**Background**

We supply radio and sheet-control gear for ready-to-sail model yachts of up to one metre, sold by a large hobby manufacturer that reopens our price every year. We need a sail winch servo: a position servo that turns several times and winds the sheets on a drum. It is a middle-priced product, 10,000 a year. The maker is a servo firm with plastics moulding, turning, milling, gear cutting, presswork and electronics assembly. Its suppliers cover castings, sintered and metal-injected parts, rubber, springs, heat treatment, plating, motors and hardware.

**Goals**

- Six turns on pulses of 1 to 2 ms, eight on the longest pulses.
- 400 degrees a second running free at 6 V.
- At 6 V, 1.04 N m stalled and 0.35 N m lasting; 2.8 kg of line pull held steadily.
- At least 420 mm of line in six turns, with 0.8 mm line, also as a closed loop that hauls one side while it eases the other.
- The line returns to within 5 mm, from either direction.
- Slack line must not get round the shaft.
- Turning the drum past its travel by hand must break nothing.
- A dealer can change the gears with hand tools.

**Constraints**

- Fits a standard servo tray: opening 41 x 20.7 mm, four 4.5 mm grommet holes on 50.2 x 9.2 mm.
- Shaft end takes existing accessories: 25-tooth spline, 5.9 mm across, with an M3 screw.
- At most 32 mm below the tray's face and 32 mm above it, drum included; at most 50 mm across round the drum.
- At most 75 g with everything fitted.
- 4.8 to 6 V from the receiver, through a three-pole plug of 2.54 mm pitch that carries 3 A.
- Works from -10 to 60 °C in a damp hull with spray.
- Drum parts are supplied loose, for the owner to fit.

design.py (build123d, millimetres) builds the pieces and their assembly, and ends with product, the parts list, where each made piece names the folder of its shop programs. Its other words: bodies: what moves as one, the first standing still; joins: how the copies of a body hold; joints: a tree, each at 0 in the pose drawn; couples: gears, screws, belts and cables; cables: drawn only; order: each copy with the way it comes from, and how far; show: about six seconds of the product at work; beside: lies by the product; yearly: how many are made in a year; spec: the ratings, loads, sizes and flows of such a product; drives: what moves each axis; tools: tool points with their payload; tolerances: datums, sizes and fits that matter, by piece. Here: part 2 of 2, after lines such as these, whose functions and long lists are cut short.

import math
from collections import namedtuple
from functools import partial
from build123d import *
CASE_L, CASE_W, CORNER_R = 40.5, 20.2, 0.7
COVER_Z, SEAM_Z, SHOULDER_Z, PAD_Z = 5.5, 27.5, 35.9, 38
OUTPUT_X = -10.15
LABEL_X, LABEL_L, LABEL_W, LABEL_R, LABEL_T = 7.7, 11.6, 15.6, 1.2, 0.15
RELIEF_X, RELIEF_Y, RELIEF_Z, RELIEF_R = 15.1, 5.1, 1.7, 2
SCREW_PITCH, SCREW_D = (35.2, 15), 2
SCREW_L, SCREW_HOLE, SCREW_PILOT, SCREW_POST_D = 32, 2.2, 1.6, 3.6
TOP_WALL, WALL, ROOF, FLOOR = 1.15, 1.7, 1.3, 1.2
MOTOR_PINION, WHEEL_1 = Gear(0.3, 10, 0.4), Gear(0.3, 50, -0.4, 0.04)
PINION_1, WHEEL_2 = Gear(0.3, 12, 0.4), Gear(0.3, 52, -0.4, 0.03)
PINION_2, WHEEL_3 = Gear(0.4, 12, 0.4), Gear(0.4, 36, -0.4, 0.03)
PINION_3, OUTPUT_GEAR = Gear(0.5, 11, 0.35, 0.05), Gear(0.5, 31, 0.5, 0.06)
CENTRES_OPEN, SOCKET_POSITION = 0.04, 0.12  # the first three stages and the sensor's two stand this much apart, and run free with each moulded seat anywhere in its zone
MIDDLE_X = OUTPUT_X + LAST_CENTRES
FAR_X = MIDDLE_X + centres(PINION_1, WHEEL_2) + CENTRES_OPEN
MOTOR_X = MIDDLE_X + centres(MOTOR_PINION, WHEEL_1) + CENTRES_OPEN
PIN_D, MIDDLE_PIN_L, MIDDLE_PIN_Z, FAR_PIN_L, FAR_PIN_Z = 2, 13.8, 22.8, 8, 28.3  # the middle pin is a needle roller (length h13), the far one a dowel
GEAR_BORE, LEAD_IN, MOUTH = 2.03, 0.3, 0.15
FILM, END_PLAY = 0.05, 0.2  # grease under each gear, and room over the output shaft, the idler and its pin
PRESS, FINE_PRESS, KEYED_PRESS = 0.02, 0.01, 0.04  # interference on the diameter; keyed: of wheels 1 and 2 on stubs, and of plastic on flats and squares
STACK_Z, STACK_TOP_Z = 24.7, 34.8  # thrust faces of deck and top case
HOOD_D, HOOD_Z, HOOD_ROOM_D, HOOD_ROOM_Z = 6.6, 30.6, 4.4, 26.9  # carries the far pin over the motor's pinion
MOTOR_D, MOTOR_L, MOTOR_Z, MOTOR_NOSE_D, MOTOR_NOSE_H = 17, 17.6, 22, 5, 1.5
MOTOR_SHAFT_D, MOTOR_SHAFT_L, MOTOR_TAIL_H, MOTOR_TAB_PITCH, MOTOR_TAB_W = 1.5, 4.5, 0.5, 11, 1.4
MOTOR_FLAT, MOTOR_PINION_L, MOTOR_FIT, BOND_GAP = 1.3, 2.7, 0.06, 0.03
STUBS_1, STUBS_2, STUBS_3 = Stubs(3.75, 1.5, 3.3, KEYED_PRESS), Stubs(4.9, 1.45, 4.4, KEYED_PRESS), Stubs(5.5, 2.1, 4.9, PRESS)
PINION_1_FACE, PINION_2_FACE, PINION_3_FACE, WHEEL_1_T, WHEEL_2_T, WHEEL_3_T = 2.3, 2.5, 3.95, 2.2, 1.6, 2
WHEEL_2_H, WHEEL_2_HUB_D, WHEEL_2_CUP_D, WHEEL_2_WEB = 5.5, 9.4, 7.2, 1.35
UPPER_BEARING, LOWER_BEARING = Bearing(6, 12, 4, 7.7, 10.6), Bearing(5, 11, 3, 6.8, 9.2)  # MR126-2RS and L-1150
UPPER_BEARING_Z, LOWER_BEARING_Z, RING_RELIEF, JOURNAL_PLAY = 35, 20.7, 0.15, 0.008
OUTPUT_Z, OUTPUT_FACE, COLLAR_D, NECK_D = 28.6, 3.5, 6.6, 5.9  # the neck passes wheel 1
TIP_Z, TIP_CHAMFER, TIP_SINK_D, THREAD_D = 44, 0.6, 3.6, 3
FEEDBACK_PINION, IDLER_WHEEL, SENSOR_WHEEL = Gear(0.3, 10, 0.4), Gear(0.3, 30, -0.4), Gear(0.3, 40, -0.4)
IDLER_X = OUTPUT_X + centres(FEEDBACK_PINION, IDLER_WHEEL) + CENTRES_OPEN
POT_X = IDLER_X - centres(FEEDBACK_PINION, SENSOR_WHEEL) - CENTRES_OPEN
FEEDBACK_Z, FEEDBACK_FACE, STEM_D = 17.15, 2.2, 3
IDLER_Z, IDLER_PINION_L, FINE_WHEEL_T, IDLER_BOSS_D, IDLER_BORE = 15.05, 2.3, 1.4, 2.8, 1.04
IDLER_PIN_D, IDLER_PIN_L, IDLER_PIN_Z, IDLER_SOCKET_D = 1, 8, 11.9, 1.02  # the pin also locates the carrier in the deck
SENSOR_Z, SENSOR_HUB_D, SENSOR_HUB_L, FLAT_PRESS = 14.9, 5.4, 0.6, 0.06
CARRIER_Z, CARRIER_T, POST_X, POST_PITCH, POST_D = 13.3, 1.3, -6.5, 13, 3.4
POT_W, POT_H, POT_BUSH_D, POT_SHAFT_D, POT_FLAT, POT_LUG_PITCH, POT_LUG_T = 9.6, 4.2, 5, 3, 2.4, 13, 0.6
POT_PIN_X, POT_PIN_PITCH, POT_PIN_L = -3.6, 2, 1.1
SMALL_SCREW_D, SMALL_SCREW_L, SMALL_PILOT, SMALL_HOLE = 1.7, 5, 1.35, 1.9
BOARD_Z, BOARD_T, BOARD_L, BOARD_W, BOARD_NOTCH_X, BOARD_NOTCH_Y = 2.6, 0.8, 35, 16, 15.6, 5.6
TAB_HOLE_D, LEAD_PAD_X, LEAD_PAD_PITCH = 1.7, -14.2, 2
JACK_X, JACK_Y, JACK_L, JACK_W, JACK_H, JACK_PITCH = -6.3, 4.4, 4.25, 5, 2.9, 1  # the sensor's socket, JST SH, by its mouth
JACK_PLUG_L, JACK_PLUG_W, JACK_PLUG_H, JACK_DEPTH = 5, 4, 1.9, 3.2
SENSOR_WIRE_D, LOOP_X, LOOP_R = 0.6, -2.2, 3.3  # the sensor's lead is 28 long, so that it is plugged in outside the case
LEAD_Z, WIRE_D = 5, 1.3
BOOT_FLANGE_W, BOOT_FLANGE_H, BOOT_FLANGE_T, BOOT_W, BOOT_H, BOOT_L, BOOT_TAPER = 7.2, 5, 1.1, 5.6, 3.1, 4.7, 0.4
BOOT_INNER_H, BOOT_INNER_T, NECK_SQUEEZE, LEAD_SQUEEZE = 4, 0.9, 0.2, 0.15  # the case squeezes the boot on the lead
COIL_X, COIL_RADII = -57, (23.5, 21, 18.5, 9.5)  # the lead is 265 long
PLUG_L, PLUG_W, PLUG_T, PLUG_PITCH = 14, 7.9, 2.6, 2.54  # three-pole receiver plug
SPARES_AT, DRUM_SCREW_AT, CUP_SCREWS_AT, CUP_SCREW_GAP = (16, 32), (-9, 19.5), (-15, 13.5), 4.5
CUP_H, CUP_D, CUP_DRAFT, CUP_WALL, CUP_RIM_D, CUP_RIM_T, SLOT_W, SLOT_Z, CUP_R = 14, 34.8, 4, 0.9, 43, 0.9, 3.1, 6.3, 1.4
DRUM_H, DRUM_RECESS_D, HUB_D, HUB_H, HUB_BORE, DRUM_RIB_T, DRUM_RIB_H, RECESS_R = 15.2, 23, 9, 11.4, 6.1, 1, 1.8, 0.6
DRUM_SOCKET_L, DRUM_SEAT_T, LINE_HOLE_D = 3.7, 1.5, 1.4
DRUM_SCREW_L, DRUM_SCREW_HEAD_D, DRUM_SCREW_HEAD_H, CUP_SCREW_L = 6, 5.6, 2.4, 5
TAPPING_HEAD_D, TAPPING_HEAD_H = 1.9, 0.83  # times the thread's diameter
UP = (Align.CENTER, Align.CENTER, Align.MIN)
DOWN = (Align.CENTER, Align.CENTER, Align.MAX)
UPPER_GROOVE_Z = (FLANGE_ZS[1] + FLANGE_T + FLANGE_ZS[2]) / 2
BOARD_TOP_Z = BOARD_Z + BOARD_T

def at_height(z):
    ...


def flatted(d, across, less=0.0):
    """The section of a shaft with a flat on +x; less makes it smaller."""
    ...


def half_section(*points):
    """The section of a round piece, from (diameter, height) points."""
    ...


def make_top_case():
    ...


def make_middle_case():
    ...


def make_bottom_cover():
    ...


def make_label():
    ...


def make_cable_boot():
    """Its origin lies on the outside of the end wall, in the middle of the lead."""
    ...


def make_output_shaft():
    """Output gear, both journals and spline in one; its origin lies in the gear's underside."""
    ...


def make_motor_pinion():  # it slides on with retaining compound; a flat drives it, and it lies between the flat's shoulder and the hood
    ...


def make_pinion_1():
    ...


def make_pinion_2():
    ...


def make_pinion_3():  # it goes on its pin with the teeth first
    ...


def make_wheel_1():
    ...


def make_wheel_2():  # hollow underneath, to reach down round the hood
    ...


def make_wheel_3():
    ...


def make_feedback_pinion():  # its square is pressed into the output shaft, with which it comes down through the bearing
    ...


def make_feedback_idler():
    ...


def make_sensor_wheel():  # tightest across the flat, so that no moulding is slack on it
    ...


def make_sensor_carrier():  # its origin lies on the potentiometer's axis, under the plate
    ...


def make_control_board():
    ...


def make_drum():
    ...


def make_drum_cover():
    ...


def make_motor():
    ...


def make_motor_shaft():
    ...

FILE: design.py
def make_potentiometer():
    with BuildPart() as pot:
        with BuildSketch():
            RectangleRounded(POT_W, POT_W, 1)
        extrude(amount=-POT_H)
        with BuildSketch(at_height(-POT_H)):
            SlotCenterToCenter(POT_LUG_PITCH, POST_D - 0.2, rotation=90)
            with GridLocations(0, POT_LUG_PITCH, 1, 2):
                Circle(SMALL_HOLE / 2, mode=Mode.SUBTRACT)
        extrude(amount=POT_LUG_T)
        Cylinder(POT_BUSH_D / 2, CARRIER_T, align=UP)
        chamfer(pot.edges().group_by(Axis.Z)[-1], LEAD_IN)
        with Locations((0, 0, CARRIER_T)):
            Cylinder(POT_SHAFT_D / 2 + 0.005, POT_H, align=DOWN, mode=Mode.SUBTRACT)
        with Locations((POT_PIN_X, 0, -POT_H)), GridLocations(0, POT_PIN_PITCH, 1, 3):
            Box(0.3, 0.9, POT_PIN_L, align=DOWN)
    return pot.part


def make_potentiometer_shaft():
    shoulder_z = SENSOR_Z - CARRIER_Z
    with BuildPart() as shaft:
        with Locations((0, 0, shoulder_z)):
            Cylinder(POT_SHAFT_D / 2, shoulder_z - CARRIER_T + POT_H - FILM, align=DOWN)
        extrude(Pos(0, 0, shoulder_z) * flatted(POT_SHAFT_D, POT_FLAT), SENSOR_HUB_L + FINE_WHEEL_T - 0.1)
        chamfer(shaft.edges().group_by(Axis.Z)[-1], LEAD_IN)
    return shaft.part


def make_bearing_inner_ring(bearing):
    with BuildPart() as ring:
        Cylinder(bearing.inner_d / 2, bearing.width, align=UP)
        Cylinder(bearing.bore / 2, bearing.width, align=UP, mode=Mode.SUBTRACT)
        chamfer(ring.edges().filter_by(GeomType.CIRCLE).group_by(SortBy.RADIUS)[0], 0.1)
    return ring.part


def make_bearing_outer_ring(bearing):
    band_d, width, bore = bearing.inner_d + 0.04, bearing.width, bearing.outer_bore
    with BuildPart() as ring:
        revolve(half_section((bearing.d, 0), (bearing.d, width), (bore, width), (bore, width - 0.3), (band_d, width - 0.3), (band_d, 0.3), (bore, 0.3), (bore, 0)))
        chamfer(ring.edges().filter_by(GeomType.CIRCLE).group_by(SortBy.RADIUS)[-1], 0.1)
    return ring.part


def jack_nose(length, more=0.0):
    """The section of the sensor's plug, drawn out from the socket's floor; two cut corners key it."""
    with BuildPart() as nose:
        with Locations((-JACK_DEPTH, 0, JACK_H / 2)):
            Box(length, JACK_PLUG_W + more, JACK_PLUG_H, align=(Align.MIN, Align.CENTER, Align.CENTER))
        chamfer(nose.edges().filter_by(Axis.X).group_by(Axis.Z)[-1], 0.4)
    return nose.part


def make_sensor_socket():  # its mouth lies at x = 0, and it stands on z = 0
    with BuildPart() as socket:
        Box(JACK_L, JACK_W, JACK_H, align=(Align.MAX, Align.CENTER, Align.MIN))
        add(jack_nose(JACK_DEPTH), mode=Mode.SUBTRACT)
    return socket.part


def make_sensor_plug():  # as it sits in the socket
    with BuildPart() as plug:
        add(jack_nose(JACK_PLUG_L, KEYED_PRESS))
        with Locations((JACK_PLUG_L - JACK_DEPTH, 0, JACK_H / 2)):
            Box(0.8, JACK_W, JACK_PLUG_H / 2, align=(Align.MAX, Align.CENTER, Align.CENTER))
    return plug.part


def make_pin(d, length):
    with BuildPart() as pin:
        Cylinder(d / 2, length, align=UP)
        chamfer(pin.edges().filter_by(GeomType.CIRCLE), d / 10)
    return pin.part


def make_screw(d, length, head_d, head_h, point):
    """A pan head screw with a cross recess; the head bears on z = 0."""
    with BuildPart() as screw:
        Cylinder(head_d / 2, head_h, align=UP)
        fillet(screw.edges().group_by(Axis.Z)[-1], 0.55 * head_h)
        revolve(half_section((0, 0), (d, 0), (d, point * d - length), (d * (1 - point), -length), (0, -length)))
        with Locations((0, 0, head_h)):
            Box(0.5 * head_d, 0.22 * d, 0.6 * head_h, align=DOWN, mode=Mode.SUBTRACT)
            Box(0.22 * d, 0.5 * head_d, 0.6 * head_h, align=DOWN, mode=Mode.SUBTRACT)
    return screw.part


def make_tapping_screw(d, length):
    return make_screw(d, length, TAPPING_HEAD_D * d, TAPPING_HEAD_H * d, 0.8)


def make_drum_screw():
    return make_screw(THREAD_D, DRUM_SCREW_L, DRUM_SCREW_HEAD_D, DRUM_SCREW_HEAD_H, 0.15)


def make_plug():  # the wires enter at x = 0
    with BuildPart() as plug:
        Box(PLUG_L, PLUG_W, PLUG_T, align=(Align.MAX, Align.CENTER, Align.MIN))
        chamfer(plug.edges().filter_by(Axis.X).group_by(Axis.Z)[-1], 0.6)  # keys it in the receiver
        with Locations((-PLUG_L, 0, PLUG_T / 2)), GridLocations(0, PLUG_PITCH, 1, 3):
            Box(12, 0.9, 0.9, mode=Mode.SUBTRACT)
        with Locations((-PLUG_L / 2, 0, PLUG_T)), GridLocations(0, PLUG_PITCH, 1, 3):
            Box(3, 1.4, 0.6, mode=Mode.SUBTRACT)
    return plug.part


# ---- Places
GEAR_1_Z = STACK_Z + FILM
SHOULDER_1_Z, SHOULDER_2_Z = GEAR_1_Z + STUBS_1.length, HOOD_Z + FILM + STUBS_2.length
GEAR_3_Z = SHOULDER_1_Z + PINION_1_FACE + FILM
GEAR_2_TURN = 45  # turns a gap of both wheel and pinion toward the middle pin
PLUG_Y = 2 * (COIL_RADII[0] - COIL_RADII[1] + COIL_RADII[2] - COIL_RADII[3])
CORNERS = [(sx * SCREW_PITCH[0] / 2, sy * SCREW_PITCH[1] / 2) for sx in (-1, 1) for sy in (-1, 1)]


def meshed(gear):
    """Half a pitch, which turns a gap toward the gear on its -x side."""
    return 0, 0, 180 / gear.teeth


def lead_wire(k):
    """One wire of the lead, from its pad through the boot and round the coil to the plug."""
    out, floor_z, y = [-1, 0, 0], WIRE_D / 2, 0
    way = [([LEAD_PAD_X + 1, k * LEAD_PAD_PITCH, BOARD_TOP_Z + WIRE_D / 2], out),
           ([-CASE_L / 2 + WALL + BOOT_INNER_T, k * WIRE_D, LEAD_Z], out),
           ([-CASE_L / 2 - BOOT_L, k * WIRE_D, LEAD_Z], out),
           ([-37, k * WIRE_D, 3.8], [-1, 0, -0.2]),
           ([COIL_X, k * WIRE_D, floor_z], out)]
    for turn, radius in enumerate(COIL_RADII):
        s, r = (-1) ** turn, radius - k * WIRE_D
        y += s * radius
        way += [([COIL_X - s * r, y, floor_z], [0, s, 0]), ([COIL_X, y + s * r, floor_z], [s, 0, 0])]
        y += s * radius
    way[-1] = ([COIL_X, PLUG_Y + k * PLUG_PITCH, PLUG_T / 2], out)
    return [["frame", point, direction] for point, direction in way]


def sensor_wire(k):
    """One wire from a tag of the potentiometer, under it and round a loop into the plug."""
    y, tag_z, plug_z = JACK_Y + k * JACK_PITCH, CARRIER_Z - POT_H - POT_PIN_L / 2, BOARD_TOP_Z + JACK_H / 2
    way = [([POT_X + POT_PIN_X, k * POT_PIN_PITCH, tag_z], [1, 0, 0]),
           ([POT_X + POT_W / 2 - 0.5, y - 2, tag_z], [1, 0.4, 0]),
           ([LOOP_X, y, plug_z + 2 * LOOP_R], [1, 0, 0]),
           ([LOOP_X + LOOP_R, y, plug_z + LOOP_R], [0, 0, -1]),
           ([LOOP_X, y, plug_z], [-1, 0, 0]),
           ([JACK_X + JACK_PLUG_L - JACK_DEPTH, y, plug_z], [-1, 0, 0])]
    return [["frame", point, direction] for point, direction in way]


if __name__ == "__main__":
    case_screw, small_screw = make_tapping_screw(SCREW_D, SCREW_L), make_tapping_screw(SMALL_SCREW_D, SMALL_SCREW_L)
    cup_screw = make_tapping_screw(SCREW_D, CUP_SCREW_L)
    assembly = Compound(children=[
        Location((0, 0, 0)) * make_middle_case(),  # Middle case-1
        Location((0, 0, 0)) * make_top_case(),  # Top case-1
        Location((0, 0, 0)) * make_bottom_cover(),  # Bottom cover-1
        *[Location((x, y, RELIEF_Z), (180, 0, 0)) * case_screw for x, y in CORNERS],  # Case screw
        Location((LABEL_X, 0, PAD_Z - LABEL_T)) * make_label(),  # Label-1
        Location((-CASE_L / 2, 0, LEAD_Z)) * make_cable_boot(),  # Cable boot-1
        Location((MOTOR_X, 0, MOTOR_Z)) * make_motor(),  # Motor-1
        Location((MOTOR_X, 0, MOTOR_Z), meshed(MOTOR_PINION)) * make_motor_shaft(),  # Motor shaft-1
        Location((MOTOR_X, 0, MOTOR_Z + MOTOR_SHAFT_L - MOTOR_PINION_L), meshed(MOTOR_PINION)) * make_motor_pinion(),  # Motor pinion-1
        Location((MIDDLE_X, 0, MIDDLE_PIN_Z)) * make_pin(PIN_D, MIDDLE_PIN_L),  # Middle gear pin-1
        Location((FAR_X, 0, FAR_PIN_Z)) * make_pin(PIN_D, FAR_PIN_L),  # Far gear pin-1
        Location((MIDDLE_X, 0, SHOULDER_1_Z - WHEEL_1_T)) * make_wheel_1(),  # Gear wheel 1-1
        Location((MIDDLE_X, 0, SHOULDER_1_Z + PINION_1_FACE), (180, 0, 0)) * make_pinion_1(),  # Pinion 1-1
        Location((FAR_X, 0, SHOULDER_2_Z - WHEEL_2_H), (0, 0, GEAR_2_TURN)) * make_wheel_2(),  # Gear wheel 2-1
        Location((FAR_X, 0, SHOULDER_2_Z + PINION_2_FACE), (180, 0, GEAR_2_TURN)) * make_pinion_2(),  # Pinion 2-1
        Location((MIDDLE_X, 0, GEAR_3_Z + PINION_3_FACE)) * make_wheel_3(),  # Gear wheel 3-1
        Location((MIDDLE_X, 0, GEAR_3_Z)) * make_pinion_3(),  # Pinion 3-1
        Location((OUTPUT_X, 0, OUTPUT_Z)) * make_output_shaft(),  # Output gear shaft-1
        Location((OUTPUT_X, 0, UPPER_BEARING_Z)) * make_bearing_inner_ring(UPPER_BEARING),  # Bearing inner ring-1
        Location((OUTPUT_X, 0, UPPER_BEARING_Z)) * make_bearing_outer_ring(UPPER_BEARING),  # Bearing outer ring-1
        Location((OUTPUT_X, 0, LOWER_BEARING_Z)) * make_bearing_inner_ring(LOWER_BEARING),  # Lower bearing inner ring-1
        Location((OUTPUT_X, 0, LOWER_BEARING_Z)) * make_bearing_outer_ring(LOWER_BEARING),  # Lower bearing outer ring-1
        Location((OUTPUT_X, 0, FEEDBACK_Z)) * make_feedback_pinion(),  # Feedback pinion-1
        Location((IDLER_X, 0, IDLER_Z), meshed(FEEDBACK_PINION)) * make_feedback_idler(),  # Feedback idler gear-1
        Location((IDLER_X, 0, IDLER_PIN_Z)) * make_pin(IDLER_PIN_D, IDLER_PIN_L),  # Idler pin-1
        Location((POT_X, 0, SENSOR_Z)) * make_sensor_wheel(),  # Sensor gear-1
        Location((POT_X, 0, CARRIER_Z)) * make_sensor_carrier(),  # Sensor carrier-1
        Location((POT_X, 0, CARRIER_Z)) * make_potentiometer(),  # Potentiometer-1
        Location((POT_X, 0, CARRIER_Z)) * make_potentiometer_shaft(),  # Potentiometer shaft-1
        *[Location((POT_X, s * POT_LUG_PITCH / 2, CARRIER_Z - POT_H), (180, 0, 0)) * small_screw for s in (-1, 1)],  # Sensor screw
        *[Location((POST_X, s * POST_PITCH / 2, CARRIER_Z), (180, 0, 0)) * small_screw for s in (-1, 1)],  # Sensor screw
        Location((0, 0, BOARD_Z)) * make_control_board(),  # Control board-1
        Location((JACK_X, JACK_Y, BOARD_TOP_Z)) * make_sensor_socket(),  # Sensor socket-1
        Location((JACK_X, JACK_Y, BOARD_TOP_Z)) * make_sensor_plug(),  # Sensor plug-1
        Location((COIL_X, PLUG_Y, 0)) * make_plug(),  # Plug-1
        Location((*SPARES_AT, CUP_H), (180, 0, 0)) * make_drum_cover(),  # Drum cover-1
        Location((*SPARES_AT, DRUM_H), (180, 0, 0)) * make_drum(),  # Drum-1
        Location((*DRUM_SCREW_AT, DRUM_SCREW_HEAD_H), (180, 0, 0)) * make_drum_screw(),  # Drum screw-1
        *[Location((CUP_SCREWS_AT[0] + k * CUP_SCREW_GAP, CUP_SCREWS_AT[1], TAPPING_HEAD_H * SCREW_D), (180, 0, 0)) * cup_screw for k in range(4)],  # Cover screw
    ])

MOTOR = "brushed DC servo motor 17 x 18, 6 V, 2.5 ohm, 13000 rpm, stall torque 9.5 mN m, flatted shaft 1.5"
POT = "servo potentiometer 5k linear, endless rotation with no stops, 330 deg track, D shaft 3"
UPPER = "sealed ball bearing MR126-2RS, 6 x 12 x 4, static 292 N"
LOWER = "open ball bearing NMB L-1150, 5 x 11 x 3, static 276 N"
BLACK = "#16181d plastic"
FROM_ABOVE, FROM_BELOW = [0, 0, 1], [0, 0, -1]
LOOSE_SCREWS = ["Drum screw-1", "Cover screw-1", "Cover screw-2", "Cover screw-3", "Cover screw-4"]


def hinge(name, body, x, z, **more):
    return {"name": name, "type": "hinge", "on": "frame", "moves": body, "at": [x, 0, z], "axis": [0, 0, 1], **more}


def stage(follows, drive, follower, driver, *copies):
    return {"follows": follows, "drive": drive, "ratio": -driver.teeth / follower.teeth, "between": list(copies)}


def put(way, travel, *copies):
    return {"put": list(copies), "from": way, "travel": travel}


def group(name, first, *steps):
    return {"group": name, "steps": [{"put": first}, *steps]}


def seats(*places):
    return {"features": [{"at": [x, 0, z], "position": SOCKET_POSITION} for x, z in places]}


product = {
    "name": "Sail winch servo, six turns",
    "yearly": 10000,
    "pieces": {
        "Top case": {"folder": "top_case", "material": "PA6-GF30", "finish": BLACK},
        "Middle case": {"folder": "middle_case", "material": "PA6-GF30", "finish": BLACK},
        "Bottom cover": {"folder": "bottom_cover", "material": "PA6-GF30", "finish": BLACK},
        "Label": {"folder": "label", "material": "PET", "finish": "#0a84d8 plastic"},
        "Cable boot": {"folder": "cable_boot", "material": "rubber EPDM", "finish": "black rubber"},
        "Output gear shaft": {"folder": "output_shaft", "material": "case-hardening steel 16MnCr5", "finish": "nickel"},
        "Motor pinion": {"folder": "motor_pinion", "material": "brass C360", "finish": "brass"},
        "Gear wheel 1": {"folder": "wheel_1", "material": "acetal (POM)", "finish": "white plastic"},
        "Pinion 1": {"folder": "pinion_1", "material": "brass C360", "finish": "brass"},
        "Gear wheel 2": {"folder": "wheel_2", "material": "brass C360", "finish": "brass"},
        "Pinion 2": {"folder": "pinion_2", "material": "alloy steel 42CrMo4", "finish": "blackened steel"},
        "Gear wheel 3": {"folder": "wheel_3", "material": "alloy steel 42CrMo4", "finish": "blackened steel"},
        "Pinion 3": {"folder": "pinion_3", "material": "alloy steel 42CrMo4", "finish": "blackened steel"},
        "Feedback pinion": {"folder": "feedback_pinion", "material": "acetal (POM)", "finish": "white plastic"},
        "Feedback idler gear": {"folder": "feedback_idler", "material": "acetal (POM)", "finish": "white plastic"},
        "Sensor gear": {"folder": "sensor_wheel", "material": "acetal (POM)", "finish": "white plastic"},
        "Sensor carrier": {"folder": "sensor_carrier", "material": "PA6-GF30", "finish": BLACK},
        "Control board": {"folder": "control_board", "material": "FR4", "finish": "green"},
        "Drum": {"folder": "drum", "material": "PA6-GF30", "finish": BLACK},
        "Drum cover": {"folder": "drum_cover", "material": "PA6", "finish": BLACK},
        "Motor": {"bought": MOTOR, "material": "steel", "finish": "zinc steel", "grams": 17.7},
        "Motor shaft": {"bought": MOTOR, "material": "steel", "finish": "steel", "grams": 0.3},
        "Potentiometer": {"bought": POT, "material": "PBT-GF30", "finish": "#1d5a46 plastic", "grams": 1.2},
        "Potentiometer shaft": {"bought": POT, "material": "brass", "finish": "brass", "grams": 0.3},
        "Bearing inner ring": {"bought": UPPER, "material": "bearing steel 100Cr6", "finish": "steel", "grams": 0.5},
        "Bearing outer ring": {"bought": UPPER, "material": "bearing steel 100Cr6", "finish": "steel", "grams": 1.2},
        "Lower bearing inner ring": {"bought": LOWER, "material": "bearing steel 100Cr6", "finish": "steel", "grams": 0.35},
        "Lower bearing outer ring": {"bought": LOWER, "material": "bearing steel 100Cr6", "finish": "steel", "grams": 0.8},
        "Middle gear pin": {"bought": "needle roller 2 x 13.8 h13, hardened stainless, DIN 5402", "material": "stainless steel 420", "finish": "steel", "grams": 0.34},
        "Far gear pin": {"bought": "hardened dowel pin 2 m6 x 8, stainless, ISO 8734", "material": "stainless steel 420", "finish": "steel", "grams": 0.2},
        "Idler pin": {"bought": "ISO2338 1x8"},
        "Case screw": {"bought": "TAPPING 2x32", "finish": "blackened steel"},
        "Sensor screw": {"bought": "TAPPING 1.7x5"},
        "Drum screw": {"bought": "ISO7045 M3x6"},  # bought with a patch of thread lock
        "Cover screw": {"bought": "TAPPING 2x5"},
        "Sensor socket": {"bought": "board socket JST SM03B-SRSS-TB, 3 poles, 1.0 pitch, 1 A", "material": "PA6", "finish": "white plastic", "grams": 0.06},
        "Sensor plug": {"bought": "plug JST SHR-03V-S-B on 28 mm of lead, 3 poles, 1.0 pitch, 1 A", "material": "PBT-GF30", "finish": "white plastic", "grams": 0.1},
        "Plug": {"bought": "servo lead plug for DC supply and signal, 3 poles, 2.54 pitch, 6 V 3 A", "material": "PA6", "finish": "black plastic", "grams": 0.6},
    },
    "bodies": {
        "frame": ["Middle case-1"],
        "output": ["Output gear shaft-1", "Bearing inner ring-1", "Lower bearing inner ring-1", "Feedback pinion-1"],
        "gear 3": ["Gear wheel 3-1", "Pinion 3-1"],
        "gear 2": ["Gear wheel 2-1", "Pinion 2-1"],
        "gear 1": ["Gear wheel 1-1", "Pinion 1-1"],
        "rotor": ["Motor shaft-1", "Motor pinion-1"],
        "idler": ["Feedback idler gear-1"],
        "wiper": ["Potentiometer shaft-1", "Sensor gear-1"],
    },
    "joins": [
        ["Motor-1", "Middle case-1", "glue"], ["Motor-1", "Control board-1", "solder"], ["Label-1", "Top case-1", "glue"], ["Motor pinion-1", "Motor shaft-1", "glue"],
        # Every pressed gear carries its torque by a flat, a square or stubs, and has a face within 0.5 of each end.
        ["Gear wheel 1-1", "Pinion 1-1", "press"], ["Gear wheel 2-1", "Pinion 2-1", "press"], ["Gear wheel 3-1", "Pinion 3-1", "press"],
        # Pins and bearing rings lie between shoulders; in the mouldings their fit runs from a light press to a push
        ["Middle gear pin-1", "Middle case-1", "press"], ["Far gear pin-1", "Middle case-1", "press"], ["Idler pin-1", "Sensor carrier-1", "press"],
        ["Lower bearing outer ring-1", "Middle case-1", "press"], ["Bearing outer ring-1", "Top case-1", "press"],
        ["Feedback pinion-1", "Output gear shaft-1", "press"], ["Sensor gear-1", "Potentiometer shaft-1", "press"],
        ["Sensor socket-1", "Control board-1", "solder"], ["Sensor plug-1", "Sensor socket-1", "press"],
    ],
    "joints": [
        hinge("winch", "output", OUTPUT_X, UPPER_BEARING_Z, range=[-1440, 1440]),  # six turns on a usual pulse, eight on the longest
        hinge("gear 3", "gear 3", MIDDLE_X, GEAR_3_Z + 2),
        hinge("gear 2", "gear 2", FAR_X, HOOD_Z + 2),
        hinge("gear 1", "gear 1", MIDDLE_X, GEAR_1_Z + 2),
        hinge("rotor", "rotor", MOTOR_X, MOTOR_Z),
        hinge("idler", "idler", IDLER_X, IDLER_Z + 2),
        hinge("wiper", "wiper", POT_X, CARRIER_Z),
    ],

    "couples": [
        stage("gear 3", "winch", PINION_3, OUTPUT_GEAR, "Pinion 3-1", "Output gear shaft-1"),
        stage("gear 2", "gear 3", PINION_2, WHEEL_3, "Pinion 2-1", "Gear wheel 3-1"),
        stage("gear 1", "gear 2", PINION_1, WHEEL_2, "Pinion 1-1", "Gear wheel 2-1"),
        stage("rotor", "gear 1", MOTOR_PINION, WHEEL_1, "Motor pinion-1", "Gear wheel 1-1"),
        stage("idler", "winch", IDLER_WHEEL, FEEDBACK_PINION, "Feedback idler gear-1", "Feedback pinion-1"),
        stage("wiper", "idler", SENSOR_WHEEL, FEEDBACK_PINION, "Sensor gear-1", "Feedback idler gear-1"),
    ],
    "drives": [{"joint": "winch", "by": ["Motor-1", "Motor shaft-1"], "rated": 0.35, "peak": 1.04, "speed": 400, "brake": False}],
    # The payload is a sideways pull of 27 N on the drum's core, 12.5 from the axis, and takes the rated torque; it stands at the spline's tip
    "tools": [{"on": "Output gear shaft-1", "at": [OUTPUT_X, 0, TIP_Z], "payload_kg": 2.8}],
    # Supply: 4.8 to 6 V from the receiver, on the red and black wires; 0.12 A running free. The white wire brings the pulse.
    # Motor: by its two tabs, which are soldered into the board, from an H-bridge of 5 A MOSFETs that drives it either way or shorts it to brake.
    # The controller reads the bridge's shunt and chops at 2 A, also on reversal. That gives 8 mN m, and 1.04 N m at the output;
    # Stall: the limit falls back to the rated 0.73 A after a second. A PTC fuse (holds 1.5 A, 0.8 A at 85 C; trips at 3 A) guards lead and plug against a short.
    # 3.3 V, 10 mA, from the regulator on the board: the controller, and the potentiometer by three wires and a keyed plug.
    # No holding brake or stop button: the receiver's switch cuts the supply.
    # The controller's program, which compares pulse and wiper, and brakes in the dead band and when the pulses stop, is left out
    "cables": [
        *[{"d": WIRE_D, "finish": colour, "through": lead_wire(k)} for k, colour in ((-1, "white plastic"), (0, "#d01c30 plastic"), (1, "black plastic"))],
        *[{"d": SENSOR_WIRE_D, "finish": colour, "through": sensor_wire(k)} for k, colour in ((-1, "black plastic"), (0, "white plastic"), (1, "#d01c30 plastic"))],
    ],
    "order": [
        {"put": ["Middle case-1"]},
        put(FROM_ABOVE, 10, "Lower bearing outer ring-1", "Lower bearing inner ring-1"),
        put(FROM_ABOVE, 10, "Middle gear pin-1", "Far gear pin-1"),
        group("motor", ["Motor-1", "Motor shaft-1"], put(FROM_ABOVE, 5, "Motor pinion-1")),
        put(FROM_BELOW, 30, "@motor"),
        group("gear 1", ["Pinion 1-1"], put(FROM_BELOW, 4, "Gear wheel 1-1")),
        put(FROM_ABOVE, 14, "@gear 1"),
        group("gear 2", ["Gear wheel 2-1"], put(FROM_ABOVE, 4, "Pinion 2-1")),
        put(FROM_ABOVE, 12, "@gear 2"),
        group("output", ["Output gear shaft-1"], put(FROM_BELOW, 8, "Feedback pinion-1")),
        put(FROM_ABOVE, 22, "@output"),
        group("gear 3", ["Pinion 3-1"], put(FROM_ABOVE, 4, "Gear wheel 3-1")),
        put(FROM_ABOVE, 17, "@gear 3"),
        group("top", ["Top case-1"], put(FROM_BELOW, 14, "Bearing outer ring-1", "Bearing inner ring-1")),
        put(FROM_ABOVE, 20, "@top"),
        # The sensor goes in with no press behind it, while its idler can be seen and turned from the open bay.
        group("sensor", ["Sensor carrier-1"], put(FROM_BELOW, 10, "Potentiometer-1", "Potentiometer shaft-1"), put(FROM_BELOW, 8, "Sensor screw-1", "Sensor screw-2"),
              put(FROM_ABOVE, 10, "Sensor gear-1"), put(FROM_ABOVE, 10, "Idler pin-1"), put(FROM_ABOVE, 10, "Feedback idler gear-1")),
        put(FROM_BELOW, 22, "@sensor"),
        put(FROM_BELOW, 18, "Sensor screw-3", "Sensor screw-4"),
        # The sensor is plugged in while the board is outside, and the motor's tabs are soldered from below once it is in.
        # The lead is first drawn through the boot and soldered to the board, and the three go in together
        group("board", ["Control board-1"], put(FROM_ABOVE, 4, "Sensor socket-1"), put([1, 0, 0], 5, "Sensor plug-1")),
        put(FROM_BELOW, 8, "@board"),
        put(FROM_BELOW, 8, "Cable boot-1"),
        put(FROM_BELOW, 8, "Bottom cover-1"),
        put(FROM_BELOW, 36, "Case screw-1", "Case screw-2", "Case screw-3", "Case screw-4"),
        put(FROM_ABOVE, 8, "Label-1"),
        put(FROM_ABOVE, 5, "Plug-1"),
        put(FROM_ABOVE, 16, "Drum-1"),
        put(FROM_ABOVE, 16, "Drum cover-1"),
        put(FROM_ABOVE, 5, *LOOSE_SCREWS),
    ],
    "tolerances": {
        # The seats of bearings, gear pins and motor, which set the centres of every mesh
        "Middle case": seats((OUTPUT_X, LOWER_BEARING_Z + 1), (MIDDLE_X, STACK_Z - 1), (FAR_X, HOOD_Z - 1), (MOTOR_X, MOTOR_Z + 1), (IDLER_X, IDLER_PIN_Z + IDLER_PIN_L - 0.3)),
        "Top case": seats((OUTPUT_X, UPPER_BEARING_Z + 2), (MIDDLE_X, STACK_TOP_Z + 1)),
    },
    # In the boat the cover is screwed to the four bosses and the drum to the spline; here they lie loose
    "beside": ["Drum-1", "Drum cover-1", *LOOSE_SCREWS],
    "show": [{"move": {"winch": 1080}, "seconds": 2.7}, {"move": {"winch": -1080}, "seconds": 5.4}, {"move": {"winch": 0}, "seconds": 2.7}],
    "spec": {
        "grams": 64,  # 55 g of servo, and about 9 g of drum, cover and their screws
        "size": [None, None, TIP_Z], "volts": 6, "watts": 2.1, "celsius": [-10, 60], "mates": [["Output gear shaft-1", "M3"]],
        "loads": [{"joint": "winch", "newton_metres": 1.04},  # stall, and the line's pull at stall in the upper groove of the fitted drum
                  {"on": "Output gear shaft-1", "newtons": 83, "way": [0, -1, 0], "at": [OUTPUT_X, 0, TIP_Z - DRUM_SOCKET_L + UPPER_GROOVE_Z]}],
    },
}
